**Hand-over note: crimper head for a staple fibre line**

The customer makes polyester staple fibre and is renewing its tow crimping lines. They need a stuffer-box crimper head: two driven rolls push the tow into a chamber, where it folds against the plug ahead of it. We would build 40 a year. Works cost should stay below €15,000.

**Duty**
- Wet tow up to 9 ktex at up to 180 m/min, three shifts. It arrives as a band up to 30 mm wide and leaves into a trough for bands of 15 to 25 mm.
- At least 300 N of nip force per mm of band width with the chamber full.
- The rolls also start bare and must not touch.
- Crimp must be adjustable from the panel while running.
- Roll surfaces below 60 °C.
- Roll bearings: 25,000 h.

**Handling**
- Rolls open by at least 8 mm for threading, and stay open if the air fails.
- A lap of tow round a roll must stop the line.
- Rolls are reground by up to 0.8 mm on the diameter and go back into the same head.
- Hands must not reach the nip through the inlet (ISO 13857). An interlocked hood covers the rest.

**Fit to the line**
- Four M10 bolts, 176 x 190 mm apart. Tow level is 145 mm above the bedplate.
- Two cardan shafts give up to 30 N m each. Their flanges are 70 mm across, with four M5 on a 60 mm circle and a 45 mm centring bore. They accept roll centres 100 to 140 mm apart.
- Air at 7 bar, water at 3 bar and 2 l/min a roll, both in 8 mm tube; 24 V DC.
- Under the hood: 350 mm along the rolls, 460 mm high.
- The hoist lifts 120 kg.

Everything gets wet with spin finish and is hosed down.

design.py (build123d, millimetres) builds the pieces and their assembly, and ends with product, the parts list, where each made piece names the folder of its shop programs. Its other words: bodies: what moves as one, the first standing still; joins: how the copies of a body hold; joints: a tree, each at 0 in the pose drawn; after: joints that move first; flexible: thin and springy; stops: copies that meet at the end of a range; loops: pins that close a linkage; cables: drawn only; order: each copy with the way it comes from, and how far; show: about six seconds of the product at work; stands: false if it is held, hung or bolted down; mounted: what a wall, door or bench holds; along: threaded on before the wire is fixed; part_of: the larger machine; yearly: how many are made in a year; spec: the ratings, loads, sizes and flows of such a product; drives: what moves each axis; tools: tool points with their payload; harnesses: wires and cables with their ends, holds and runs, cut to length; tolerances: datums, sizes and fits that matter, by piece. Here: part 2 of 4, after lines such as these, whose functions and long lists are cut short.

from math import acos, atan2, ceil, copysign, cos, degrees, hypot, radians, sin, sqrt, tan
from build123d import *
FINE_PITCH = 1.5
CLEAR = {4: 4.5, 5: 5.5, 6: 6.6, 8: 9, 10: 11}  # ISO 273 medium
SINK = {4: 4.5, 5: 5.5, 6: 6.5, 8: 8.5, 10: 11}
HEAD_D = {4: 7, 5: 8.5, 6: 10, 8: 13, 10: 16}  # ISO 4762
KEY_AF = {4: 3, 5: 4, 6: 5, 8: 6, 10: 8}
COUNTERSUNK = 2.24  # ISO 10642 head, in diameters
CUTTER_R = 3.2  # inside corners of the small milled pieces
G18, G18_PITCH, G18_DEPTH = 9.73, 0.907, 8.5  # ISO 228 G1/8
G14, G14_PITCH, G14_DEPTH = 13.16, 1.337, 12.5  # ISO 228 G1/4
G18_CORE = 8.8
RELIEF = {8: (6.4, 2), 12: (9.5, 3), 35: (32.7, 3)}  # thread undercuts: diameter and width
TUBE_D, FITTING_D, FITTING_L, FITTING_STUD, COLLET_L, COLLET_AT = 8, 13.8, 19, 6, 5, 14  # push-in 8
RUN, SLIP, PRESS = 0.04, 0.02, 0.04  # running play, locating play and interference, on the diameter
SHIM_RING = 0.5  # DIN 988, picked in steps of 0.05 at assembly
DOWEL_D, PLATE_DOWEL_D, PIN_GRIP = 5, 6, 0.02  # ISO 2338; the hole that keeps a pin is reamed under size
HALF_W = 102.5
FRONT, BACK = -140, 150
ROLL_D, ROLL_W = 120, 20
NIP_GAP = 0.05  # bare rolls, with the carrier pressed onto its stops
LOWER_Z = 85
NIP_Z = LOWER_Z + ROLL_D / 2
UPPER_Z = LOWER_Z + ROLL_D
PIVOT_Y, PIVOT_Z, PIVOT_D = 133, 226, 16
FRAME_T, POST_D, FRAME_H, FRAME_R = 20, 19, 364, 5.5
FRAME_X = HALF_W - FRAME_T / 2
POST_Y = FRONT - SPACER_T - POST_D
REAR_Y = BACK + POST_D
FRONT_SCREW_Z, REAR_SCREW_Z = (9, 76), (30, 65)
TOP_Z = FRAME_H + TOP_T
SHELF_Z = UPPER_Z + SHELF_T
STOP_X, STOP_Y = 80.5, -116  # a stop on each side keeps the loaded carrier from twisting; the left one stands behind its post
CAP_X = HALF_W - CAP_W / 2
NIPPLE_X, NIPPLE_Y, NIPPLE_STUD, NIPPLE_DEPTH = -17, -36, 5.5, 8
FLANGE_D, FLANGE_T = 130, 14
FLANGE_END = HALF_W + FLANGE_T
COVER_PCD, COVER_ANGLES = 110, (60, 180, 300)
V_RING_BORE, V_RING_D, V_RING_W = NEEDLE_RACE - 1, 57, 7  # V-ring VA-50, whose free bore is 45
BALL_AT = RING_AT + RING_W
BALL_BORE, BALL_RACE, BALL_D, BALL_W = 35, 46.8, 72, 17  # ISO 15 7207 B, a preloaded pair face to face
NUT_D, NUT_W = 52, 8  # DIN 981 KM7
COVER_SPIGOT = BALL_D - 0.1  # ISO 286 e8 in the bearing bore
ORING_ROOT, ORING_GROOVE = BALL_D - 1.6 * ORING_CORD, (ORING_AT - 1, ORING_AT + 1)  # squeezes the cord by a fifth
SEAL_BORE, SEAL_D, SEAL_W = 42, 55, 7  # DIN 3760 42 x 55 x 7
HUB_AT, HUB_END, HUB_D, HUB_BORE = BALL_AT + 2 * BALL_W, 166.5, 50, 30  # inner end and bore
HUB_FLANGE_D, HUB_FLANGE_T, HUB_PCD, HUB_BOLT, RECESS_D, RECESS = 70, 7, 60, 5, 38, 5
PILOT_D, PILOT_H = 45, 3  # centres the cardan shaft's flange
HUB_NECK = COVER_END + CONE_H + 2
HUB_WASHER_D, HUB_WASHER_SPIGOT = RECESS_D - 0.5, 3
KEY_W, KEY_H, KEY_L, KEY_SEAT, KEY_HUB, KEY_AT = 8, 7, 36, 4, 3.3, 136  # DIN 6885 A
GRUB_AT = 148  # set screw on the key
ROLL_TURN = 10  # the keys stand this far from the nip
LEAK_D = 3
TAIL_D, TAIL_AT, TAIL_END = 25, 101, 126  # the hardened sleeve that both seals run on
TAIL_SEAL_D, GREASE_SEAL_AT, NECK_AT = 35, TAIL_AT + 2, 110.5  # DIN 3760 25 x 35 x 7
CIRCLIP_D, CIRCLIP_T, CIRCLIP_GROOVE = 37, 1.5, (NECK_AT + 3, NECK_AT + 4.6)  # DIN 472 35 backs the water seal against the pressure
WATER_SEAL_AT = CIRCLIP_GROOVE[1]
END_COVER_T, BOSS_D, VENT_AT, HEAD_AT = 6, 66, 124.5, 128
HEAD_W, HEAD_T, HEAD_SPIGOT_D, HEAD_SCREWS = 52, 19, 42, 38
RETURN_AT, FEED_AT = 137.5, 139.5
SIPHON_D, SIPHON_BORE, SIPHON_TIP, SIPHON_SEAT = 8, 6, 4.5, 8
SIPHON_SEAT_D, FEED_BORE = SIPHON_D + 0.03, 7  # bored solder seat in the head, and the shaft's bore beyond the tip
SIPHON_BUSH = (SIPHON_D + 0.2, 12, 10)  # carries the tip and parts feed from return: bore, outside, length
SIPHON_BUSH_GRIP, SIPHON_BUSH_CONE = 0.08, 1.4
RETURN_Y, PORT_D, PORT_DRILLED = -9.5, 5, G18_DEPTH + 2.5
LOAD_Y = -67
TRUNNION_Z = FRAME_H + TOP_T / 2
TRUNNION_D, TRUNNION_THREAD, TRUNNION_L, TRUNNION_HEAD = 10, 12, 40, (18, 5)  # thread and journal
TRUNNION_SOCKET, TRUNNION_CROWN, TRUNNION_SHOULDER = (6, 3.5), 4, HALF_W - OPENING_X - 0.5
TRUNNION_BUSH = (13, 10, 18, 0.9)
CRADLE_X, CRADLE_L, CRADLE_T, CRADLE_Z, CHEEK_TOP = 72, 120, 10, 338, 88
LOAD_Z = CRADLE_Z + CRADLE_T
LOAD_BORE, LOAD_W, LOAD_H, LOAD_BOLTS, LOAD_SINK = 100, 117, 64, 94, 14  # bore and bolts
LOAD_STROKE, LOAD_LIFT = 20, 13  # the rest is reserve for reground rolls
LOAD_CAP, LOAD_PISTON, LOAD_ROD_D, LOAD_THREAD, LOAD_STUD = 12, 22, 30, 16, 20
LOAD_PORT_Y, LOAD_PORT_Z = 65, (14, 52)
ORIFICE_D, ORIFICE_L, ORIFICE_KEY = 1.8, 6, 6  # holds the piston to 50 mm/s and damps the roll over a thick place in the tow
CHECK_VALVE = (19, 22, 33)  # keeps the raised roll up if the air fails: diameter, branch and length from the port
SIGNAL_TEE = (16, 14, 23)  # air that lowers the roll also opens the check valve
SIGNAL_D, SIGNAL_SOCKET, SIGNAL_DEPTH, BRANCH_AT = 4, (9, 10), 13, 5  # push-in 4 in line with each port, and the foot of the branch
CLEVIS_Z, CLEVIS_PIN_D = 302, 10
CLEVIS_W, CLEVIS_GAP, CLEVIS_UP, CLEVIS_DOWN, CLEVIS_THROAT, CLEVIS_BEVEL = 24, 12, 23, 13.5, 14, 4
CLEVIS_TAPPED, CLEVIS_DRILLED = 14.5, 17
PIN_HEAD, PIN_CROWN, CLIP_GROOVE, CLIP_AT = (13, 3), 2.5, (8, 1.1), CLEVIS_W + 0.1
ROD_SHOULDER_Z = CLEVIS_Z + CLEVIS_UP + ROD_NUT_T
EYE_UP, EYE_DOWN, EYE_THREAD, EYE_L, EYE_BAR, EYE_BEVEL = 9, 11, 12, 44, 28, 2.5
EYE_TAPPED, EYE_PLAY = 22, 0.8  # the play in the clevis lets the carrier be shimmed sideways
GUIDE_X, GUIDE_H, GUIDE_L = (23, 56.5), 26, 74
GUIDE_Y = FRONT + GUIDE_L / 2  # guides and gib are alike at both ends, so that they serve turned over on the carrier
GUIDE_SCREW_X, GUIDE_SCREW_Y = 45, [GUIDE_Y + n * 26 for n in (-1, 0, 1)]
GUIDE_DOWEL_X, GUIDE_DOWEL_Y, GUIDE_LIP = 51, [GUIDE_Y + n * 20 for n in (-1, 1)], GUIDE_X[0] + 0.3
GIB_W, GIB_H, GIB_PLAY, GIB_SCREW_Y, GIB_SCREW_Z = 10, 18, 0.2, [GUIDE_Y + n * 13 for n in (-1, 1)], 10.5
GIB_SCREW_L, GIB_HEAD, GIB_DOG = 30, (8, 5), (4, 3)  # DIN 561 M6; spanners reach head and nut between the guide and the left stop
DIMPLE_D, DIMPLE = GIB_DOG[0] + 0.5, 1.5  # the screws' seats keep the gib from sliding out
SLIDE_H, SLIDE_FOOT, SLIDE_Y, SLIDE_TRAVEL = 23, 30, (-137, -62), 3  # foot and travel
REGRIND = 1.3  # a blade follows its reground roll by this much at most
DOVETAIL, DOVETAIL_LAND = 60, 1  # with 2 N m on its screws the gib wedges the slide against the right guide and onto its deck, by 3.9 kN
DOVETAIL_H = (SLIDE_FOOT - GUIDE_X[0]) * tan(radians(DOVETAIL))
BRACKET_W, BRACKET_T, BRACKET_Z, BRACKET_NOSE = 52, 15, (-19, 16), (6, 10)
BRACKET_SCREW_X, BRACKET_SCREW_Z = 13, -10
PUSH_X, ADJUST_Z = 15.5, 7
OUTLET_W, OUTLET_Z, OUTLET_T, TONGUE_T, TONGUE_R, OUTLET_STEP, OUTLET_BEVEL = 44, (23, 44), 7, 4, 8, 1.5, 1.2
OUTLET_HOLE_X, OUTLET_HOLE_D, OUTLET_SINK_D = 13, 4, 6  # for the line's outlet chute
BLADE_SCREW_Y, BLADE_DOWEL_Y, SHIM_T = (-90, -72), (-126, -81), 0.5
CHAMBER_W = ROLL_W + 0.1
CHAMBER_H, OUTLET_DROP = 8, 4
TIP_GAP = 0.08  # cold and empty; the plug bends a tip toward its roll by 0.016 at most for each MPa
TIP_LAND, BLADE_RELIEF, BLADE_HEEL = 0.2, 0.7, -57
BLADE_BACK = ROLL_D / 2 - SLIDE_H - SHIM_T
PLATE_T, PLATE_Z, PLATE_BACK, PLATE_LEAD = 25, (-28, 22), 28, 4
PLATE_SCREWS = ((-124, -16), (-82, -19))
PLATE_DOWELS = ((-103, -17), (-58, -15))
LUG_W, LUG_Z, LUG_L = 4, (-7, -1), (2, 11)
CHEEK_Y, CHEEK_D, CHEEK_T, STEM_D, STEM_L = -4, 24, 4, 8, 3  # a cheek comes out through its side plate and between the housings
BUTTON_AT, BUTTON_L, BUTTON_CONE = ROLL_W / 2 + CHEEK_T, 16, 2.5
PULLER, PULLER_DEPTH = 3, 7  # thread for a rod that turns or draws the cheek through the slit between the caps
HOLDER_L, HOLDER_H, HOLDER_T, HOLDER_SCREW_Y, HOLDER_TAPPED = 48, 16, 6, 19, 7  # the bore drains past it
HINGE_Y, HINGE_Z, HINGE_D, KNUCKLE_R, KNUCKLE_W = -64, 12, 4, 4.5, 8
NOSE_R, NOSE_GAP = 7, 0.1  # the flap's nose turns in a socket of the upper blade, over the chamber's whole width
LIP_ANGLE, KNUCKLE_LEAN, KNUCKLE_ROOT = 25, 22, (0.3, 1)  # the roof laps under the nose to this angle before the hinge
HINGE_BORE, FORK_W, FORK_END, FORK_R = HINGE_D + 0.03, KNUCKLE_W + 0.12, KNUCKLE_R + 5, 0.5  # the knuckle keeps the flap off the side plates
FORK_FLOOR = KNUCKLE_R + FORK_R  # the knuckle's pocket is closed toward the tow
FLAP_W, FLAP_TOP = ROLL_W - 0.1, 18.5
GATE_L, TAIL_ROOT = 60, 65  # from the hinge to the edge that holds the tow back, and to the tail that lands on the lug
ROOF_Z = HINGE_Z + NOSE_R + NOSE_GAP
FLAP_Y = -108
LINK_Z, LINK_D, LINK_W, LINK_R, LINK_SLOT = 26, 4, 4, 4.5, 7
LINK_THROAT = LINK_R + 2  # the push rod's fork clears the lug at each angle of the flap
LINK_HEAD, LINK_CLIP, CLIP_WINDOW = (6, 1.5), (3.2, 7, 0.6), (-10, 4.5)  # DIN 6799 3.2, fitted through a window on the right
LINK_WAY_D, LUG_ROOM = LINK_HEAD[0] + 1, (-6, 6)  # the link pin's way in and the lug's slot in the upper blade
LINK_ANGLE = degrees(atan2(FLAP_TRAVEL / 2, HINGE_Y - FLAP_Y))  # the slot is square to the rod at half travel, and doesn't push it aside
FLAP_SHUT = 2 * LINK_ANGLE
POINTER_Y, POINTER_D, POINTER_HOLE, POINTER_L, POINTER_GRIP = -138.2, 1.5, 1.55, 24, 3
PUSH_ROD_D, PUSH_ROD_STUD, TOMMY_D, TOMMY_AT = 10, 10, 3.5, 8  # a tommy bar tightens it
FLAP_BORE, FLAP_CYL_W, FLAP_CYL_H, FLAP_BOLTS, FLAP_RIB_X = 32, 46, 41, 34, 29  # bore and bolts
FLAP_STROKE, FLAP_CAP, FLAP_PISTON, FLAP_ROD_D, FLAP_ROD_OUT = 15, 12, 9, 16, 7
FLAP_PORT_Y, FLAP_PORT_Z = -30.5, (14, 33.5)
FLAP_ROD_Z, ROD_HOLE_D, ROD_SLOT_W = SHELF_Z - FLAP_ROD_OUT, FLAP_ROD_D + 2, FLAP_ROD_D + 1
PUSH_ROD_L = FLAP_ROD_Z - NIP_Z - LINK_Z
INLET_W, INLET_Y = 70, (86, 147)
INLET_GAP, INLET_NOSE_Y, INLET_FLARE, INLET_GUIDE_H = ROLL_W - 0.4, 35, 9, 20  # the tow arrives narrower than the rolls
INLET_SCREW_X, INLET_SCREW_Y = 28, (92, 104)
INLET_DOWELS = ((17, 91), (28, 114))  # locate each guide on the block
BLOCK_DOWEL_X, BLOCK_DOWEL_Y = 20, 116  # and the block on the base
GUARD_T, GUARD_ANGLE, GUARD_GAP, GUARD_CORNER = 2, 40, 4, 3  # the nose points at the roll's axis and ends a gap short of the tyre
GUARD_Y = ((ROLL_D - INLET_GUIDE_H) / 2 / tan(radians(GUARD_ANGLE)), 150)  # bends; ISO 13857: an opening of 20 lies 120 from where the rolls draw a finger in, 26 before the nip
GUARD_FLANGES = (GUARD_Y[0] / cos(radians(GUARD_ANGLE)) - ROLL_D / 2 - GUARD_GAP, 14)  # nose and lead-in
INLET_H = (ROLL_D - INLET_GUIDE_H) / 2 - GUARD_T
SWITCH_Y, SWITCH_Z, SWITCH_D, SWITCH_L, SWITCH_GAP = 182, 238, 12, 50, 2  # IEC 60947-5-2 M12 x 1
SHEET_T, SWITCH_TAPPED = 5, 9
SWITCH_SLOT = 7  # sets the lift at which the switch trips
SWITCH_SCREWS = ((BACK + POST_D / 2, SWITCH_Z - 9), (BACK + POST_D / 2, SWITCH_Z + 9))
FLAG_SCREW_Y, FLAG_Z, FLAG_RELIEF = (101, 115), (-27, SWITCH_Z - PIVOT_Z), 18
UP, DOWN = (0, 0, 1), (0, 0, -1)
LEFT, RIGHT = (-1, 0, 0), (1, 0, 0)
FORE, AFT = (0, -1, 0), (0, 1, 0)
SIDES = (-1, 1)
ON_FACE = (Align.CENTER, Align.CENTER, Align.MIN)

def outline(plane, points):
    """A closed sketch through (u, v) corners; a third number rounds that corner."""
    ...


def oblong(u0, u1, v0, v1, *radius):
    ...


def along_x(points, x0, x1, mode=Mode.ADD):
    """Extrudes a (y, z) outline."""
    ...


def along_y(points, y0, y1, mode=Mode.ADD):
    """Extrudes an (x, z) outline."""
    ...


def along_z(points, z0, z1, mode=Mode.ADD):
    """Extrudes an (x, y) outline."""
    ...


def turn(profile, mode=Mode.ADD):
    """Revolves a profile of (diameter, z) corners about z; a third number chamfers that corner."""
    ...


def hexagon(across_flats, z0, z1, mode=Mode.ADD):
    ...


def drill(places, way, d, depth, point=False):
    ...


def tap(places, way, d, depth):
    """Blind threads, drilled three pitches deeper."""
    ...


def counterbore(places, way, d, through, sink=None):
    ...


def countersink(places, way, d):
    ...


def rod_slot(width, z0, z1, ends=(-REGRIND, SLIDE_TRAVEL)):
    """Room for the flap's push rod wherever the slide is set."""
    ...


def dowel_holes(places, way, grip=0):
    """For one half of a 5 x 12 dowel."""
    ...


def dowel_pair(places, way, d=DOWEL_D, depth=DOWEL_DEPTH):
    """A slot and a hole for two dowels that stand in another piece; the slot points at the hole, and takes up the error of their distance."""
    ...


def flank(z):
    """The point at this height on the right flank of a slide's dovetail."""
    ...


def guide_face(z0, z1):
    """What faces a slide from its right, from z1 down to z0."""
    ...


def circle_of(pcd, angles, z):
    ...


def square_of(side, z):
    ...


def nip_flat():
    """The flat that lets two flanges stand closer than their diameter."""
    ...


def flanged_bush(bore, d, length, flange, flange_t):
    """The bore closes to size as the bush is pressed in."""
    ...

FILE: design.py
def make_drive_hub():
    back, floor, nose, pilot = HUB_END - HUB_FLANGE_T, HUB_END - RECESS, HUB_END + PILOT_H, PILOT_D - SLIP
    with BuildPart() as hub:
        turn([(HUB_BORE, HUB_AT, 1), (SEAL_BORE, HUB_AT, 1), (SEAL_BORE, HUB_NECK), (HUB_D, HUB_NECK, 0.5), (HUB_D, back, 0.8), (HUB_FLANGE_D, back, 0.5),
              (HUB_FLANGE_D, HUB_END, 1), (pilot, HUB_END), (pilot, nose, 0.5), (RECESS_D, nose, 0.5), (RECESS_D, floor), (HUB_BORE, floor, 0.5)])
        along_z(oblong(0, HUB_BORE / 2 + KEY_HUB, -KEY_W / 2, KEY_W / 2), HUB_AT, HUB_END, Mode.SUBTRACT)
        drill(circle_of(HUB_PCD, range(45, 360, 90), HUB_END), DOWN, HUB_BOLT, HUB_FLANGE_T)
        drill([(0, 0, GRUB_AT)], RIGHT, 6, HUB_D / 2)
    return hub.part


def make_hub_washer():
    spigot = HUB_BORE - 0.2
    with BuildPart() as washer:
        turn([(CLEAR[8], -HUB_WASHER_SPIGOT), (spigot, -HUB_WASHER_SPIGOT, 0.5), (spigot, 0), (HUB_WASHER_D, 0),
              (HUB_WASHER_D, RECESS, 0.5), (CLEAR[8], RECESS)])
        countersink([(0, 0, RECESS)], DOWN, COUNTERSUNK * 8)
    return washer.part


def make_end_cover():
    face, seal_end = FLANGE_END + END_COVER_T, GREASE_SEAL_AT + SEAL_W
    with BuildPart() as cover:
        turn([(NUT_D + 6, BALL_AT), (COVER_SPIGOT, BALL_AT, 0.5), (COVER_SPIGOT, FLANGE_END), (FLANGE_D, FLANGE_END, 0.5), (FLANGE_D, face, 0.5),
              (BOSS_D, face), (BOSS_D, HEAD_AT, 0.5), (HEAD_SPIGOT_D, HEAD_AT), (HEAD_SPIGOT_D, seal_end), (TAIL_SEAL_D, seal_end, 0.5),
              (TAIL_SEAL_D, GREASE_SEAL_AT), (TAIL_D + 3, GREASE_SEAL_AT), (TAIL_D + 3, TAIL_AT + 0.5), (NUT_D + 6, TAIL_AT + 0.5)])
        turn(oblong(ORING_ROOT, BALL_D, *ORING_GROOVE), Mode.SUBTRACT)
        nip_flat()
        drill(circle_of(COVER_PCD, COVER_ANGLES, face), DOWN, CLEAR[6], END_COVER_T)
        countersink(circle_of(COVER_PCD, COVER_ANGLES, face), DOWN, COUNTERSUNK * 6)
        tap(square_of(HEAD_SCREWS, HEAD_AT), DOWN, 4, 7)
        drill([(-BOSS_D / 2, 0, VENT_AT)], RIGHT, LEAK_D, BOSS_D)  # lets leak water and spent grease out from between the two seals
    return cover.part


def make_water_head():
    """The feed port looks along its own -x, the return along its own -y."""
    half, end, neck = HEAD_W / 2, HEAD_AT + HEAD_T, HEAD_SPIGOT_D - 2
    with BuildPart() as head:
        along_z(oblong(-half, half, -half, half), HEAD_AT, end)
        chamfer(head.edges().filter_by(Axis.Z), 3)
        turn([(0, NECK_AT), (neck, NECK_AT), (neck, HEAD_AT - 3), (HEAD_SPIGOT_D - RUN, HEAD_AT - 2), (HEAD_SPIGOT_D - RUN, HEAD_AT), (0, HEAD_AT)])
        drill([(0, 0, NECK_AT)], UP, TAIL_SEAL_D, WATER_SEAL_AT + SEAL_W - NECK_AT)
        drill([(0, 0, NECK_AT)], UP, TAIL_D + 3, HEAD_AT - NECK_AT)
        chamfer(head.edges().group_by(Axis.Z)[0].sort_by(SortBy.RADIUS)[0], 0.8)
        turn(oblong(TAIL_D, CIRCLIP_D, *CIRCLIP_GROOVE), Mode.SUBTRACT)
        drill([(0, 0, HEAD_AT)], UP, SIPHON_SEAT_D, SIPHON_SEAT)
        drill([(0, 0, HEAD_AT)], UP, SIPHON_BORE, FEED_AT - HEAD_AT + 3, point=True)
        drill([(0, RETURN_Y, HEAD_AT)], UP, SIPHON_BORE, RETURN_AT - HEAD_AT + 3, point=True)
        for mouth, way, reach in (((-half, 0, FEED_AT), RIGHT, half), ((0, -half, RETURN_AT), AFT, half + RETURN_Y)):
            drill([mouth], way, PORT_D, reach)
            drill([mouth], way, G18_CORE, PORT_DRILLED, point=True)
            drill([mouth], way, G18, G18_DEPTH)
        counterbore(square_of(HEAD_SCREWS, end), DOWN, 4, HEAD_T)
    return head.part


def make_siphon_tube():
    with BuildPart() as tube:
        turn([(SIPHON_BORE, -SIPHON_TIP), (SIPHON_D, -SIPHON_TIP, 0.5), (SIPHON_D, HEAD_AT + SIPHON_SEAT, 0.3), (SIPHON_BORE, HEAD_AT + SIPHON_SEAT)])
    return tube.part


def make_siphon_bush():
    """Its cone looks toward the water head."""
    bore, d, length = SIPHON_BUSH
    with BuildPart() as bush:
        turn([(bore, -length / 2, SIPHON_BUSH_CONE), (d + SIPHON_BUSH_GRIP, -length / 2), (d + SIPHON_BUSH_GRIP, length / 2, 0.5), (bore, length / 2)])
    return bush.part


# ================================================================ roll loading
def make_cradle():
    half, top = CRADLE_L / 2, TOP_Z - CRADLE_Z - 0.5
    with BuildPart() as cradle:
        along_x([(-half, 0), (half, 0), (half, CRADLE_T), (CHEEK_TOP / 2, top), (-CHEEK_TOP / 2, top), (-half, CRADLE_T)], -CRADLE_X, CRADLE_X)
        along_y(oblong(CRADLE_T - CRADLE_X, CRADLE_X - CRADLE_T, CRADLE_T, top), -half, half, Mode.SUBTRACT)
        drill([(0, 0, 0)], UP, LOAD_ROD_D + 6, CRADLE_T)
        drill(square_of(LOAD_BOLTS, 0), UP, 10, CRADLE_T)
        drill([(-CRADLE_X, 0, TRUNNION_Z - CRADLE_Z)], RIGHT, TRUNNION_BUSH[0], 2 * CRADLE_X)
    return cradle.part


def make_trunnion_bush():
    return flanged_bush(TRUNNION_D, *TRUNNION_BUSH)


def make_trunnion_screw():
    (head_d, head_t), (across_flats, depth), (root, neck) = TRUNNION_HEAD, TRUNNION_SOCKET, RELIEF[TRUNNION_THREAD]
    with BuildPart() as screw:
        turn([(0, head_t), (head_d, head_t), (head_d, 0), (root, 0), (root, -neck), (TRUNNION_THREAD, -neck),
              (TRUNNION_THREAD, -TRUNNION_SHOULDER, 0.8), (TRUNNION_D - RUN, -TRUNNION_SHOULDER), (TRUNNION_D - RUN, -TRUNNION_L, 0.5), (0, -TRUNNION_L)])
        fillet(screw.edges().sort_by(Axis.Z)[-1], TRUNNION_CROWN)
        drill([(0, 0, head_t)], DOWN, across_flats + 0.1, depth + 0.5, point=True)  # pilot and chip room for the broach
        hexagon(across_flats, head_t - depth, head_t, Mode.SUBTRACT)
    return screw.part


def make_clevis():
    """Built about its pin."""
    half = CLEVIS_W / 2
    with BuildPart() as clevis:
        along_z(oblong(-half, half, -half, half), -CLEVIS_DOWN, CLEVIS_UP)
        chamfer(clevis.edges().filter_by(Axis.X).group_by(Axis.Z)[0], CLEVIS_BEVEL)
        turn([(0, -CLEVIS_DOWN), (1.5 * CLEVIS_W, -CLEVIS_DOWN), (1.5 * CLEVIS_W, CLEVIS_UP - 3), (CLEVIS_W - 1, CLEVIS_UP), (0, CLEVIS_UP)], Mode.INTERSECT)
        along_y(oblong(-CLEVIS_GAP / 2, CLEVIS_GAP / 2, -CLEVIS_DOWN, CLEVIS_THROAT), -half, half, Mode.SUBTRACT)
        drill([(-half, 0, 0)], RIGHT, CLEVIS_PIN_D, CLEVIS_W)
        drill([(0, 0, CLEVIS_UP)], DOWN, LOAD_THREAD, CLEVIS_TAPPED)
        drill([(0, 0, CLEVIS_UP)], DOWN, LOAD_THREAD - FINE_PITCH, CLEVIS_DRILLED)
    return clevis.part


def make_eye_bolt():
    """Built about its eye."""
    half, width, (root, neck) = CLEVIS_W / 2, CLEVIS_GAP - EYE_PLAY, RELIEF[EYE_THREAD]
    with BuildPart() as eye:
        along_x(oblong(-half, half, -EYE_DOWN, EYE_UP), -width / 2, width / 2)
        turn([(0, -EYE_DOWN), (EYE_BAR, -EYE_DOWN, EYE_BEVEL), (EYE_BAR, EYE_UP, EYE_BEVEL), (0, EYE_UP)], Mode.INTERSECT)
        turn([(0, -EYE_DOWN), (root, -EYE_DOWN), (root, -EYE_DOWN - neck), (EYE_THREAD, -EYE_DOWN - neck), (EYE_THREAD, -EYE_L, 1), (0, -EYE_L)])
        drill([(-half, 0, 0)], RIGHT, CLEVIS_PIN_D, CLEVIS_W)
    return eye.part


def make_clevis_pin():
    d, (head_d, head_t), (root, width) = CLEVIS_PIN_D - RUN, PIN_HEAD, CLIP_GROOVE
    with BuildPart() as pin:
        turn([(0, -head_t), (head_d, -head_t), (head_d, 0), (d, 0), (d, CLIP_AT), (root, CLIP_AT), (root, CLIP_AT + width),
              (d, CLIP_AT + width), (d, CLIP_AT + 4, 0.5), (0, CLIP_AT + 4)])
        fillet(pin.edges().sort_by(Axis.Z)[0], PIN_CROWN)
    return pin.part


# ================================================================ blade slides, built about the lower roll's axis
def guide_body(side, face):
    """The features of both guides; face: the corners toward the slide, from the top down, as on the right."""
    along_y([(side * x, z) for x, z in ((GUIDE_X[1], 0), (GUIDE_X[1], GUIDE_H), *face)], FRONT, FRONT + GUIDE_L)
    counterbore([(side * GUIDE_SCREW_X, y, GUIDE_H) for y in GUIDE_SCREW_Y], DOWN, 6, GUIDE_H)
    dowel_pair([(side * GUIDE_DOWEL_X, y, 0) for y in GUIDE_DOWEL_Y], UP)


def make_right_guide():
    """Its solid flank is the chamber's side datum."""
    with BuildPart() as guide:
        guide_body(1, guide_face(0, GUIDE_H))
    return guide.part


def make_left_guide():
    inner, outer = GUIDE_X
    screws = [(-outer, y, GIB_SCREW_Z) for y in GIB_SCREW_Y]
    with BuildPart() as guide:
        guide_body(-1, [(GUIDE_LIP, GUIDE_H), (GUIDE_LIP, GIB_H), (inner + GIB_W, GIB_H), (inner + GIB_W, 0)])
        drill(screws, RIGHT, 6, outer - inner)
        drill(screws, RIGHT, CLEAR[6], 10)
    return guide.part


def make_gib():
    back = GUIDE_X[0] + GIB_W - GIB_PLAY
    with BuildPart() as gib:
        along_y([(-x, z) for x, z in ((back, GIB_PLAY), (back, GIB_H), *guide_face(GIB_PLAY, GIB_H))], FRONT, FRONT + GUIDE_L)
        drill([(-back - GIB_PLAY, y, GIB_SCREW_Z) for y in GIB_SCREW_Y], RIGHT, DIMPLE_D, DIMPLE)
    return gib.part


def make_blade_slide():
    toe = flank(DOVETAIL_LAND)
    right = [(toe[0], 0), toe, flank(DOVETAIL_H), (GUIDE_X[0], SLIDE_H)]
    with BuildPart() as slide:
        along_y(right + [(-x, z) for x, z in reversed(right)], *SLIDE_Y)
        counterbore([(0, y, 0) for y in BLADE_SCREW_Y], UP, 6, SLIDE_H)
        dowel_holes([(0, y, SLIDE_H) for y in BLADE_DOWEL_Y], DOWN, PIN_GRIP)
        rod_slot(ROD_SLOT_W, 0, SLIDE_H)
        drill([(0, SLIDE_Y[0], ADJUST_Z)], AFT, 6, FLAP_Y - SLIDE_Y[0])
    return slide.part


def make_blade_shim():
    with BuildPart() as shim:
        along_z(oblong(-ROLL_W / 2, ROLL_W / 2, *SLIDE_Y, 1), 0, SHIM_T)
        drill([(0, y, 0) for y in BLADE_SCREW_Y], UP, CLEAR[6], SHIM_T)
        drill([(0, y, 0) for y in BLADE_DOWEL_Y], UP, CLEAR[5], SHIM_T)
        rod_slot(PUSH_ROD_D + 2, 0, SHIM_T)
    return shim.part


def make_adjusting_bracket():
    half, (low, high), (nose_x, nose_z), corner = BRACKET_W / 2, BRACKET_Z, BRACKET_NOSE, 3
    right = [(half - corner, low), (half, low + corner), (half, high - nose_z), (half - nose_x, high)]
    with BuildPart() as bracket:
        along_y(right + [(-x, z) for x, z in reversed(right)], 0, BRACKET_T)
        counterbore([(side * BRACKET_SCREW_X, 0, BRACKET_SCREW_Z) for side in SIDES], AFT, 6, BRACKET_T)
        drill([(side * PUSH_X, 0, ADJUST_Z) for side in SIDES], AFT, 6, BRACKET_T)
        drill([(0, 0, ADJUST_Z)], AFT, CLEAR[6], BRACKET_T)
    return bracket.part


def make_outlet_plate():
    """Takes the line's outlet chute. Its heel lies on the lower bracket and keeps it from turning."""
    half, (low, high) = OUTLET_W / 2, OUTLET_Z
    holes = [(side * OUTLET_HOLE_X, -OUTLET_STEP, (low + high) / 2) for side in SIDES]
    with BuildPart() as plate:
        along_y(oblong(-half, half, low, high), 0, OUTLET_T)
        with BuildSketch(Plane.XZ):
            Polygon((-TONGUE_R, ADJUST_Z), (TONGUE_R, ADJUST_Z), (half - 2, low), (2 - half, low), align=None)
            with Locations((0, ADJUST_Z)):
                Circle(TONGUE_R)
                Circle(CLEAR[6] / 2, mode=Mode.SUBTRACT)
        extrude(amount=-TONGUE_T)
        along_y(oblong(-12, 12, BRACKET_Z[1], low), TONGUE_T, OUTLET_T)  # heel
        roots = plate.edges().filter_by(Axis.Y).filter_by_position(Axis.Z, low - 0.1, low + 0.1).sort_by(Axis.X)[1:-1]
        fillet(roots, CUTTER_R)
        along_y(oblong(-half, half, low, high), -OUTLET_STEP, 0)
        chamfer(plate.faces().sort_by(Axis.Y)[0].edges().sort_by(Axis.Z)[1:], OUTLET_BEVEL)
        drill(holes, AFT, OUTLET_HOLE_D, OUTLET_STEP + OUTLET_T)
        countersink(holes, AFT, OUTLET_SINK_D)
    return plate.part


# ================================================================ chamber
def doctor_blade(way, face, width):
    """A blade under (way -1) or over (way 1) the tow; face: its (y, z) corners along the tow, from behind the tip to the outlet."""
    def off_roll(z, gap):
        return -sqrt(((ROLL_D - NIP_GAP) / 2 + gap) ** 2 - (ROLL_D / 2 - z) ** 2), way * z

    tip, heel = off_roll(CHAMBER_H / 2 + TIP_LAND, TIP_GAP), (BLADE_HEEL, way * BLADE_BACK)
    with BuildSketch(Plane.YZ) as sketch:
        with BuildLine():
            Polyline(tip, (tip[0], way * CHAMBER_H / 2), *face, (SLIDE_Y[0], way * BLADE_BACK), heel)
            ThreePointArc(heel, off_roll(BLADE_BACK / 2, BLADE_RELIEF), tip)
        make_face()
    extrude(sketch.sketch, width / 2, both=True)
    tap([(0, y, way * BLADE_BACK) for y in BLADE_SCREW_Y], (0, 0, -way), 6, 10)
    dowel_pair([(0, y, way * BLADE_BACK) for y in BLADE_DOWEL_Y], (0, 0, -way), depth=6.5)


def make_lower_blade():
    with BuildPart() as blade:
        doctor_blade(-1, [(SLIDE_Y[0] + 1.5, -CHAMBER_H / 2 - OUTLET_DROP), (SLIDE_Y[0], -CHAMBER_H / 2 - OUTLET_DROP - 1.5)], CHAMBER_W)
        drill([(-CHAMBER_W / 2, y, z) for y, z in PLATE_SCREWS], RIGHT, CLEAR[8], CHAMBER_W)
        drill([(-CHAMBER_W / 2, y, z) for y, z in PLATE_DOWELS], RIGHT, PLATE_DOWEL_D - PIN_GRIP, CHAMBER_W)
    return blade.part


def make_upper_blade():
    socket, lean, lap = NOSE_R + NOSE_GAP, radians(KNUCKLE_LEAN), radians(LIP_ANGLE)
    lip, nose, root = HINGE_Y + socket * sin(lap), HINGE_Y - KNUCKLE_R, HINGE_Y + socket + 1
    crotch = lean + acos(KNUCKLE_R / socket)

    def under_knuckle(y):
        return y, HINGE_Z + ((y - HINGE_Y) * sin(lean) - KNUCKLE_R) / cos(lean)

    with BuildPart() as blade:
        doctor_blade(1, [(lip, CHAMBER_H / 2), (lip, HINGE_Z), (HINGE_Y, ROOF_Z), (SLIDE_Y[0], ROOF_Z)], ROLL_W)
        drill([(-ROLL_W / 2, HINGE_Y, HINGE_Z)], RIGHT, 2 * socket, ROLL_W)
        along_x([under_knuckle(root), (root, ROOF_Z + 1), (nose, ROOF_Z + 1), (*under_knuckle(nose), KNUCKLE_R)], -KNUCKLE_W / 2, KNUCKLE_W / 2)
        for corner, radius in zip(((HINGE_Y + socket * sin(crotch), HINGE_Z - socket * cos(crotch)), (nose, ROOF_Z)), KNUCKLE_ROOT):
            fillet(blade.edges().filter_by(Axis.X).sort_by_distance((0, *corner))[0], radius)
        drill([(-ROLL_W / 2, HINGE_Y, HINGE_Z)], RIGHT, HINGE_BORE, ROLL_W)
        rod_slot(PUSH_ROD_D + 4, ROOF_Z, BLADE_BACK, LUG_ROOM)
        drill([(0, FLAP_Y, LINK_Z)], LEFT, LINK_WAY_D, ROLL_W / 2)
        along_x(oblong(*(FLAP_Y + end for end in CLIP_WINDOW), HINGE_Z, LINK_Z + LINK_R, CUTTER_R), 0, ROLL_W / 2, Mode.SUBTRACT)
    return blade.part


def side_plate(side):
    """The features of both side plates, from the inner face at x = 0."""
    outward, back = (side, 0, 0), side * PLATE_T
    along_z([(0, FRONT), (back, FRONT), (back, PLATE_BACK), (0, PLATE_BACK, PLATE_LEAD)], *PLATE_Z)
    drill([(0, CHEEK_Y, 0)], outward, CHEEK_D, PLATE_T)
    tap([(back, CHEEK_Y + end * HOLDER_SCREW_Y, 0) for end in SIDES], (-side, 0, 0), 4, HOLDER_TAPPED)
    dowel_pair([(0, y, z) for y, z in PLATE_DOWELS], outward, PLATE_DOWEL_D, 11)


def make_left_side_plate():
    with BuildPart() as plate:
        side_plate(-1)
        counterbore([(-PLATE_T, y, z) for y, z in PLATE_SCREWS], RIGHT, 8, PLATE_T)
    return plate.part


def make_right_side_plate():
    with BuildPart() as plate:
        side_plate(1)
        drill([(0, y, z) for y, z in PLATE_SCREWS], RIGHT, 8, PLATE_T)
        along_z([(0, FRONT), (0, FRONT + LUG_L[1]), (-LUG_W, FRONT + LUG_L[0]), (-LUG_W, FRONT)], *LUG_Z)  # keeps the flap off the lower blade
    return plate.part


def make_cheek_plate():
    stem = STEM_D - 0.1
    with BuildPart() as cheek:
        turn([(0, 0), (CHEEK_D - RUN, 0), (CHEEK_D - RUN, CHEEK_T, 0.3), (stem, CHEEK_T), (stem, CHEEK_T + STEM_L, 0.5), (0, CHEEK_T + STEM_L)])
    return cheek.part


def make_cheek_button():
    with BuildPart() as button:
        turn([(0, STEM_L + 0.5), (STEM_D, STEM_L + 0.5), (STEM_D, 0, 0.5), (CHEEK_D - RUN, 0, 0.3), (CHEEK_D - RUN, BUTTON_L, 0.5), (0, BUTTON_L)])
        tap([(0, 0, BUTTON_L)], DOWN, PULLER, PULLER_DEPTH)
        countersink([(0, 0, BUTTON_L)], DOWN, 2 * BUTTON_CONE)
    return button.part


def make_cheek_holder():
    """Bridges the cheek's bore; its own y is the machine's."""
    with BuildPart() as holder:
        along_z(oblong(-HOLDER_H / 2, HOLDER_H / 2, -HOLDER_L / 2, HOLDER_L / 2, 3), 0, HOLDER_T)
        drill([(0, 0, 0)], UP, 6, HOLDER_T)
        drill([(0, end * HOLDER_SCREW_Y, 0) for end in SIDES], UP, CLEAR[4], HOLDER_T)
    return holder.part


def make_flap():
    """Built about its hinge, standing open."""
    tip, shut = FRONT - HINGE_Y, radians(FLAP_SHUT)
    tail = [(y, (LUG_Z[1] - HINGE_Z - y * sin(shut)) / cos(shut)) for y in (tip, -TAIL_ROOT)]  # lies flat on the lug when shut
    link = Pos(FLAP_Y - HINGE_Y, LINK_Z - HINGE_Z) * Rot(0, 0, -LINK_ANGLE) * Pos(LINK_SLOT / 2 - REGRIND, 0)
    with BuildPart() as flap:
        with BuildSketch(Plane.YZ):
            with BuildLine():
                Polyline((0, NOSE_R), (tip, FLAP_TOP - HINGE_Z), *tail, (-GATE_L, -NOSE_R), (0, -NOSE_R))
                ThreePointArc((0, -NOSE_R), (NOSE_R, 0), (0, NOSE_R))
            make_face()
            fillet(vertices().sort_by_distance(tail[1])[0], CUTTER_R)
        extrude(amount=FLAP_W / 2, both=True)
        with BuildSketch(Plane.YZ):
            with Locations(link):
                SlotCenterToCenter(LINK_SLOT, 2 * LINK_R)
                Rectangle(LINK_SLOT + 2 * LINK_R, 3 * LINK_R, align=(Align.CENTER, Align.MAX))
                SlotCenterToCenter(LINK_SLOT, LINK_D + 0.1, mode=Mode.SUBTRACT)
        extrude(amount=LINK_W, both=True)
        fillet([e for e in flap.edges().filter_by(Axis.X).sort_by(Axis.Z) if abs(e.length - 2 * LINK_W) < 0.01][:2], CUTTER_R)
        with BuildSketch(Plane((0, 0, NOSE_R), x_dir=RIGHT, z_dir=(0, tip, FLAP_TOP - HINGE_Z - NOSE_R))):  # beside the lug
            with GridLocations(LINK_W + FLAP_W, 0, 2, 1):
                RectangleRounded(FLAP_W, FLAP_W, FORK_R, align=(Align.CENTER, Align.MIN))
        extrude(amount=-tip, mode=Mode.SUBTRACT)
        along_z(oblong(-FORK_W / 2, FORK_W / 2, -FORK_END, 2 * NOSE_R, CUTTER_R), -FORK_FLOOR, 2 * NOSE_R, Mode.SUBTRACT)
        drill([(-FLAP_W / 2, 0, 0)], RIGHT, HINGE_D - PIN_GRIP, FLAP_W)
        drill([(0, POINTER_Y - HINGE_Y, NOSE_R)], DOWN, POINTER_HOLE, POINTER_GRIP, point=True)
    return flap.part


def make_push_rod():
    """Built about the link pin."""
    shoulder, fork, (root, neck) = PUSH_ROD_L, LINK_W / 2 + 0.1, RELIEF[8]
    with BuildPart() as rod:
        turn([(0, -LINK_R), (PUSH_ROD_D, -LINK_R, 1), (PUSH_ROD_D, shoulder), (root, shoulder), (root, shoulder + neck), (8, shoulder + neck),
              (8, shoulder + PUSH_ROD_STUD, 0.8), (0, shoulder + PUSH_ROD_STUD)])
        along_y(oblong(-fork, fork, -LINK_R, LINK_THROAT), -PUSH_ROD_D, PUSH_ROD_D, Mode.SUBTRACT)
        drill([(-PUSH_ROD_D / 2, 0, 0)], RIGHT, LINK_D, PUSH_ROD_D)
        drill([(-PUSH_ROD_D / 2, 0, shoulder - TOMMY_AT)], RIGHT, TOMMY_D, PUSH_ROD_D)
    return rod.part

# ================================================================ inlet and lap switch
def make_inlet_block():
    with BuildPart() as block:
        along_z(oblong(-INLET_W / 2, INLET_W / 2, *INLET_Y), 0, INLET_H)
        drill([(side * INLET_SCREW_X, y, 0) for side in SIDES for y in INLET_SCREW_Y], UP, CLEAR[6], INLET_H)
        dowel_holes([(side * x, y, INLET_H) for side in SIDES for x, y in INLET_DOWELS], DOWN, PIN_GRIP)
        dowel_pair([(side * BLOCK_DOWEL_X, BLOCK_DOWEL_Y, 0) for side in SIDES], UP)
    return block.part


def make_inlet_guide():
    """The right one; turned over, it is the left one."""
    inner, outer, (front, rear) = INLET_GAP / 2, INLET_W / 2, INLET_Y
    with BuildPart() as guide:
        with BuildSketch():
            with BuildLine():
                Polyline((inner, front), (inner, INLET_NOSE_Y), (inner + 8, INLET_NOSE_Y), (outer, front), (outer, rear), (inner + INLET_FLARE, rear))
                TangentArc((inner, front), (inner + INLET_FLARE, rear), tangent=(0, 1))
            make_face()
        extrude(amount=INLET_GUIDE_H / 2, both=True)
        drill([(INLET_SCREW_X, y, INLET_GUIDE_H / 2) for y in INLET_SCREW_Y], DOWN, CLEAR[6], INLET_GUIDE_H)
        drill([(x, y, INLET_GUIDE_H / 2) for x, y in INLET_DOWELS], DOWN, DOWEL_D, INLET_GUIDE_H)
    return guide.part


def make_nip_guard():
    """The roof of the inlet, from its face toward the tow; turned over, it is the floor."""
    run, rise, inset = cos(radians(GUARD_ANGLE)), sin(radians(GUARD_ANGLE)), GUARD_T * tan(radians(GUARD_ANGLE / 2))
    section = []
    for way, y, length in zip(SIDES, GUARD_Y, GUARD_FLANGES):
        tip = (y + way * length * run, length * rise)
        section += [(y, 0, 2 * GUARD_T), tip, (tip[0] - way * GUARD_T * rise, tip[1] + GUARD_T * run), (y - way * inset, GUARD_T, GUARD_T)][::way]
    with BuildPart() as guard:
        along_x(section, -INLET_W / 2, INLET_W / 2)
        fillet(guard.edges().filter_by(GeomType.LINE).group_by(SortBy.LENGTH)[0], GUARD_CORNER)
        drill([(side * INLET_SCREW_X, y, 0) for side in SIDES for y in INLET_SCREW_Y], UP, CLEAR[6], GUARD_T)
        drill([(side * x, y, 0) for side in SIDES for x, y in INLET_DOWELS], UP, CLEAR[5], GUARD_T)
    return guard.part


def make_switch_bracket():
    """Flat, about the switch; its own x and y are the machine's y and z."""
    with BuildPart() as bracket:
        along_z(oblong(BACK + 1 - SWITCH_Y, 14, -17, 17, 3), 0, SHEET_T)
        with BuildSketch():
            SlotCenterToCenter(SWITCH_SLOT, SWITCH_D + 0.5, rotation=90)
        extrude(amount=SHEET_T, mode=Mode.SUBTRACT)
        drill([(y - SWITCH_Y, z - SWITCH_Z, 0) for y, z in SWITCH_SCREWS], UP, CLEAR[5], SHEET_T)
    return bracket.part


def make_switch_flag():
    """Flat, about the pivot, and notched to come off the pin; its upper edge sinks from the switch as the carrier lifts."""
    notch, top = PIVOT_D / 2 + 1, FLAG_Z[1]
    *corners, last = oblong(FLAG_SCREW_Y[0] - PIVOT_Y - 9, SWITCH_Y - PIVOT_Y + 9, *FLAG_Z, 3)
    with BuildPart() as flag:
        along_z([*corners, (notch, top, 3), (notch, 0), (-notch, 0), (-notch, top, 3), last], 0, SHEET_T)
        drill([(0, 0, 0)], UP, 2 * notch, SHEET_T)
        drill([(y - PIVOT_Y, 0, 0) for y in FLAG_SCREW_Y], UP, CLEAR[5], SHEET_T)
    return flag.part


# ================================================================ bought parts
def cap_screw(d, length):
    with BuildPart() as screw:
        turn([(0, -length), (d, -length, 0.1 * d), (d, 0), (HEAD_D[d], 0), (HEAD_D[d], d, 0.08 * d), (0, d)])
        hexagon(KEY_AF[d], 0.45 * d, d, Mode.SUBTRACT)
    return screw.part


def countersunk_screw(d, length):
    with BuildPart() as screw:
        turn([(0, -length), (d, -length, 0.1 * d), (d, (1 - COUNTERSUNK) * d / 2), (COUNTERSUNK * d, 0), (0, 0)])
        hexagon(KEY_AF[d] - 1, -0.44 * d, 0, Mode.SUBTRACT)
    return screw.part


def set_screw(d, length, point=0.6):
    with BuildPart() as screw:
        turn([(0, -length), (d, -length, point), (d, 0), (0, 0)])
        hexagon(d / 2, -0.39 * min(length, 1.5 * d), 0, Mode.SUBTRACT)
    return screw.part


def nut(d, across_flats, height):
    with BuildPart() as piece:
        hexagon(across_flats, 0, height)
        corners, edge = 1.16 * across_flats, 0.06 * across_flats
        turn([(d, 0), (across_flats - 0.2, 0), (corners, edge), (corners, height - edge), (across_flats - 0.2, height), (d, height)], Mode.INTERSECT)
    return piece.part


def gib_screw():
    """From under its head."""
    (across_flats, head_t), (dog_d, dog_l), tip = GIB_HEAD, GIB_DOG, -GIB_SCREW_L
    with BuildPart() as screw:
        add(nut(6, across_flats, head_t))
        turn([(0, tip), (dog_d, tip), (dog_d, tip + dog_l), (6, tip + dog_l, 0.6), (6, head_t), (0, head_t)])
    return screw.part


def dowel(d, length):
    with BuildPart() as pin:
        turn([(0, 0), (d, 0, 0.1 * d), (d, length, 0.1 * d), (0, length)])
    return pin.part


def link_pin():
    """From under its head."""
    d, (head_d, head_t), (root, _, width) = LINK_D - SLIP, LINK_HEAD, LINK_CLIP
    with BuildPart() as pin:
        turn([(0, -head_t), (head_d, -head_t, 0.5), (head_d, 0), (d, 0), (d, PUSH_ROD_D + 1.6, 0.2), (0, PUSH_ROD_D + 1.6)])
        turn(oblong(root, LINK_D + 1, PUSH_ROD_D + 0.05, PUSH_ROD_D + width + 0.1), Mode.SUBTRACT)
    return pin.part


def e_clip(groove, d, thickness):
    with BuildPart() as clip:
        turn(oblong(groove, d, 0, thickness))
        along_z([(0, -0.41 * groove), (d / 2, -0.45 * groove), (d / 2, 0.45 * groove), (0, 0.41 * groove)], 0, thickness, Mode.SUBTRACT)
    return clip.part


def circlip():
    """As it sits in its groove."""
    rim, back, lug = CIRCLIP_D / 2, 3.4, 5.4
    with BuildPart() as clip:
        with BuildSketch():
            Circle(rim)
            Circle(rim - back, mode=Mode.SUBTRACT)
            with Locations(*circle_of(CIRCLIP_D - lug - 0.2, (-25, 25), 0)):
                Circle(lug / 2 - 0.1)
                Circle(1.25, mode=Mode.SUBTRACT)
            Rectangle(rim, 7, align=(Align.MIN, Align.CENTER), mode=Mode.SUBTRACT)
        extrude(amount=CIRCLIP_T)
    return clip.part


def shim_ring(bore, d):
    with BuildPart() as shim:
        turn(oblong(bore + 0.1, d - 0.1, 0, SHIM_RING))
    return shim.part


def parallel_key():
    with BuildPart() as key:
        with BuildSketch(Plane.YZ):
            SlotOverall(KEY_L, KEY_W, rotation=90)
        extrude(amount=KEY_H)
    return key.part


def shaft_nut():
    with BuildPart() as piece:
        turn([(BALL_BORE, 0), (NUT_D - 8, 0), (NUT_D, 2), (NUT_D, NUT_W), (BALL_BORE, NUT_W)])
        with PolarLocations(NUT_D / 2, 4):
            Box(4, 5, NUT_W, align=ON_FACE, mode=Mode.SUBTRACT)
    return piece.part


def lip_seal(bore, d):
    """Its closed back lies on z = 0."""
    with BuildPart() as seal:
        turn([(bore + 1, 0), (d, 0), (d, SEAL_W), (d - 3, SEAL_W), (d - 3, 2), (bore + 4, 2), (bore + 4, SEAL_W - 1), (bore + 1, SEAL_W - 1),
              (bore, SEAL_W - 1.5), (bore, SEAL_W - 2.5), (bore + 1, 2)])
    return seal.part


def v_ring():
    """Stretched over its shaft, from the face that its lip runs on."""
    with BuildPart() as seal:
        turn([(V_RING_BORE, -V_RING_W), (V_RING_D - 2, -V_RING_W), (V_RING_D, -3.5), (V_RING_BORE + 5, -3.5), (V_RING_D, -0.6), (V_RING_D - 1, 0.2),
              (V_RING_BORE, -1.5)])
    return seal.part


def o_ring(bore, cord):
    with BuildPart() as seal:
        Torus((bore + cord) / 2, cord / 2)
    return seal.part


def grease_nipple():
    with BuildPart() as nipple:
        hexagon(7, 0, 3)
        turn([(0, -NIPPLE_STUD), (6, -NIPPLE_STUD, 0.5), (6, 0), (0, 0)])
        drill([(0, 0, 3)], DOWN, 2, NIPPLE_STUD + 3)
        countersink([(0, 0, 3)], DOWN, 6)
    return nipple.part


def tube_socket(foot, way, passage):
    """The seat of a collet and its tube, with the passage that goes on behind its foot."""
    out = Vector(way)
    for d, depth in ((TUBE_D + 2, FITTING_L - COLLET_AT), (TUBE_D, 13), (PORT_D, FITTING_L + passage)):
        drill([out * FITTING_L + foot], -out, d, depth)
    drill([out * COLLET_AT + foot], out, TUBE_D + 4, 2)


def straight_fitting():
    with BuildPart() as body:
        hexagon(14, 0, FITTING_L - 7)
        turn([(0, -FITTING_STUD), (G18, -FITTING_STUD, 0.6), (G18, 0), (FITTING_D, 0), (FITTING_D, FITTING_L, 0.5), (0, FITTING_L)])
        tube_socket((0, 0, 0), UP, FITTING_STUD)
    return body.part


def branch_fitting(d, branch, length, signal_open):
    """The line's tube enters along its own x. The signal socket opens into the passage of the tee, and ends at the valve's pilot piston."""
    nose, end = SIGNAL_SOCKET[0], length + SIGNAL_SOCKET[1]
    with BuildPart() as body:
        hexagon(17, 0, 6)
        turn([(0, -FITTING_STUD), (G14, -FITTING_STUD, 0.6), (G14, 6), (d, 6), (d, length, 1), (nose, length), (nose, end, 0.5), (0, end)])
        with Locations(Plane((0, 0, branch), z_dir=RIGHT)):
            Cylinder(FITTING_D / 2, BRANCH_AT + FITTING_L, align=ON_FACE)
        tube_socket((BRANCH_AT, 0, branch), RIGHT, BRANCH_AT)
        drill([(0, 0, -FITTING_STUD)], UP, PORT_D + 2, FITTING_STUD + branch + PORT_D)
        drill([(0, 0, end)], DOWN, SIGNAL_D, SIGNAL_DEPTH)
        if signal_open:
            drill([(0, 0, end)], DOWN, SIGNAL_D - 1, end)
    return body.part


def fitting_collet():
    end = FITTING_L + COLLET_L
    with BuildPart() as collet:
        turn([(TUBE_D, COLLET_AT), (TUBE_D + 4, COLLET_AT), (TUBE_D + 4, COLLET_AT + 2), (TUBE_D + 2, COLLET_AT + 2),
              (TUBE_D + 2, end - 3), (14, end - 3), (14, end, 0.6), (TUBE_D, end, 0.4)])
    return collet.part


def restrictor():
    """From the floor of its port."""
    with BuildPart() as plug:
        turn([(ORIFICE_D, 0), (G14, 0, 0.8), (G14, ORIFICE_L, 0.8), (ORIFICE_D, ORIFICE_L)])
        hexagon(ORIFICE_KEY, ORIFICE_L / 2, ORIFICE_L, Mode.SUBTRACT)
    return plug.part


def load_cylinder():
    """Extruded barrel with corner lobes and switch grooves, standing on its rod end."""
    half, waist = LOAD_W / 2, LOAD_W / 2 - 6.5
    with BuildPart() as barrel:
        with BuildSketch():
            Rectangle(2 * waist, 2 * waist)
            Circle(half - 1)
            with PolarLocations(0, 4):
                add(outline(Plane.XY, [(waist, 32), (half, 38, 2), (half, half - 5, 3), (half - 5, half, 3), (38, half, 2), (32, waist), (32, 32)]))
                with Locations((waist, 25), (waist, -25)):
                    RectangleRounded(7, 9, 1)
                with Locations((waist, 25), (waist, -25)):
                    Circle(2.2, mode=Mode.SUBTRACT)
                    Rectangle(5, 3, align=(Align.MIN, Align.CENTER), mode=Mode.SUBTRACT)
            RectangleRounded(26, LOAD_PORT_Y, 2, align=(Align.CENTER, Align.MIN))
            add(outline(Plane.XY, [(-9, -waist), (-3, -half - 1), (3, -half - 1), (9, -waist)]))
        extrude(amount=LOAD_H)
        drill([(0, 0, LOAD_CAP)], UP, LOAD_BORE, LOAD_PISTON + LOAD_STROKE)
        drill([(0, 0, 0)], UP, LOAD_ROD_D + RUN, LOAD_CAP)
        drill([(0, 0, LOAD_H)], DOWN, LOAD_BORE, 3)
        counterbore(square_of(LOAD_BOLTS, LOAD_H), DOWN, 10, LOAD_H, LOAD_SINK)
        ports = [(0, LOAD_PORT_Y, z) for z in LOAD_PORT_Z]
        drill(ports, FORE, G14, G14_DEPTH)
        drill(ports, FORE, 5, LOAD_PORT_Y - LOAD_BORE / 2 + 3)
    return barrel.part


def load_rod():
    """Piston, rod and stud, from the rod's shoulder."""
    piston = LOAD_Z + LOAD_CAP + LOAD_STROKE - LOAD_LIFT - ROD_SHOULDER_Z
    with BuildPart() as rod:
        turn([(0, -LOAD_STUD), (LOAD_THREAD, -LOAD_STUD, 1), (LOAD_THREAD, 0), (LOAD_ROD_D, 0, 1), (LOAD_ROD_D, piston),
              (LOAD_BORE - RUN, piston, 2), (LOAD_BORE - RUN, piston + LOAD_PISTON, 2), (0, piston + LOAD_PISTON)])
    return rod.part


def flap_cylinder():
    half = FLAP_CYL_W / 2
    with BuildPart() as barrel:
        with BuildSketch():
            RectangleRounded(FLAP_CYL_W, FLAP_CYL_W + 4, 4.5)
            RectangleRounded(2 * FLAP_RIB_X, 10, 1.5)
            add(outline(Plane.XY, [(-12, -half), (-8.5, FLAP_PORT_Y, 1.5), (8.5, FLAP_PORT_Y, 1.5), (12, -half)]))
        extrude(amount=FLAP_CYL_H)
        drill([(0, 0, FLAP_CAP)], UP, FLAP_BORE, FLAP_PISTON + FLAP_STROKE)
        drill([(0, 0, 0)], UP, FLAP_ROD_D + RUN, FLAP_CAP)
        drill([(0, 0, FLAP_CYL_H)], DOWN, FLAP_BORE + 2, 1.5)
        counterbore(square_of(FLAP_BOLTS, FLAP_CYL_H), DOWN, 5, FLAP_CYL_H)
        ports = [(0, FLAP_PORT_Y, z) for z in FLAP_PORT_Z]
        drill(ports, AFT, G18, G18_DEPTH)
        drill(ports, AFT, 5, -FLAP_PORT_Y - FLAP_BORE / 2 + 2)
    return barrel.part


def flap_rod():
    """Piston and rod, from the rod's end."""
    piston = FLAP_ROD_OUT + FLAP_CAP + FLAP_STROKE
    with BuildPart() as rod:
        turn([(0, 0), (FLAP_ROD_D, 0, 0.5), (FLAP_ROD_D, piston), (FLAP_BORE - RUN, piston, 1.5), (FLAP_BORE - RUN, piston + FLAP_PISTON, 1.5), (0, piston + FLAP_PISTON)])
        tap([(0, 0, 0)], UP, 8, 13)
    return rod.part


def lap_switch():
    """From its sensing face."""
    with BuildPart() as switch:
        turn([(0, 0), (SWITCH_D, 0, 0.6), (SWITCH_D, SWITCH_L - 3), (9, SWITCH_L - 3), (7, SWITCH_L), (0, SWITCH_L)])
    return switch.part


# ================================================================ places
def at(point, way=UP):
    """A piece's origin at point, with its own z along way."""
    return Location(Plane(point, z_dir=way))


def on_roll(z, side):
    return Location(Plane((0, 0, z), x_dir=UP if z < NIP_Z else DOWN, z_dir=(side, 0, 0)))


def station(z, flipped=False):
    return Pos(0, 0, z) * Rot(180 * flipped, 0, 0)


# Lower copies come first, then the upper ones.
ROLLS = (LOWER_Z, UPPER_Z)
DRIVE_SIDE = [on_roll(z, -1) for z in ROLLS]
WATER_SIDE = [on_roll(z, 1) for z in ROLLS]
BOTH_SIDES = [on_roll(z, side) for z in ROLLS for side in SIDES]
SHAFTS = [place * Rot(0, 0, ROLL_TURN) for place in DRIVE_SIDE]
BALL_PAIR = [station(BALL_AT + n * BALL_W) for n in (0, 1)]
HEADS = [WATER_SIDE[0], WATER_SIDE[1] * Rot(0, 0, -90)]
WATER_PORTS = [head * port for head in HEADS for port in (at((-HEAD_W / 2, 0, FEED_AT), LEFT), at((0, -HEAD_W / 2, RETURN_AT), FORE))]
LOAD_PORTS = [Location(Plane((0, LOAD_Y + LOAD_PORT_Y, LOAD_Z + z), x_dir=branch, z_dir=AFT)) for z, branch in zip(LOAD_PORT_Z, (DOWN, RIGHT))]
LOAD_INLETS = [port * at((BRANCH_AT, 0, branch), RIGHT) for port, (_, branch, _) in zip(LOAD_PORTS, (CHECK_VALVE, SIGNAL_TEE))]
SIGNAL_PORTS = [port * station(length + SIGNAL_SOCKET[1]) for port, (*_, length) in zip(LOAD_PORTS, (CHECK_VALVE, SIGNAL_TEE))]
FLAP_PORTS = [at((0, FLAP_Y + FLAP_PORT_Y, SHELF_Z + z), FORE) for z in FLAP_PORT_Z]
DECKS = [Pos(0, 0, LOWER_Z), Pos(0, 0, UPPER_Z) * Rot(0, 180, 0)]
CAPS = [deck * Rot(0, 0, turned) * Pos(-CAP_X, 0, 0) for deck in DECKS for turned in (0, 180)]
GUIDES = [DECKS[0], Pos(0, 2 * GUIDE_Y, UPPER_Z) * Rot(180, 0, 0)]
GIB_SCREWS = [guide * at((0, y, GIB_SCREW_Z), LEFT) for guide in GUIDES for y in GIB_SCREW_Y]
NIP = Pos(0, 0, NIP_Z)
CHEEKS = [Location(Plane((0, CHEEK_Y, NIP_Z), x_dir=(0, 0, -side), z_dir=(side, 0, 0))) for side in SIDES]
PIVOTS = [at((0, PIVOT_Y, PIVOT_Z), (side, 0, 0)) for side in SIDES]
GAP_STOPS = [Pos(side * STOP_X, STOP_Y, 0) for side in SIDES]
TRUNNIONS = [at((0, LOAD_Y, TRUNNION_Z), (side, 0, 0)) for side in SIDES]
POST_SCREWS = [at((side * FRAME_X, y, z), way) for y, heights, way in ((POST_Y + SINK[6], FRONT_SCREW_Z, FORE), (REAR_Y - SINK[6], REAR_SCREW_Z, AFT))
               for side in SIDES for z in heights]
INLET_HALVES = [NIP * Rot(0, 180, 0), NIP]
FRAME_INSIDE = FRAME_T - HALF_W
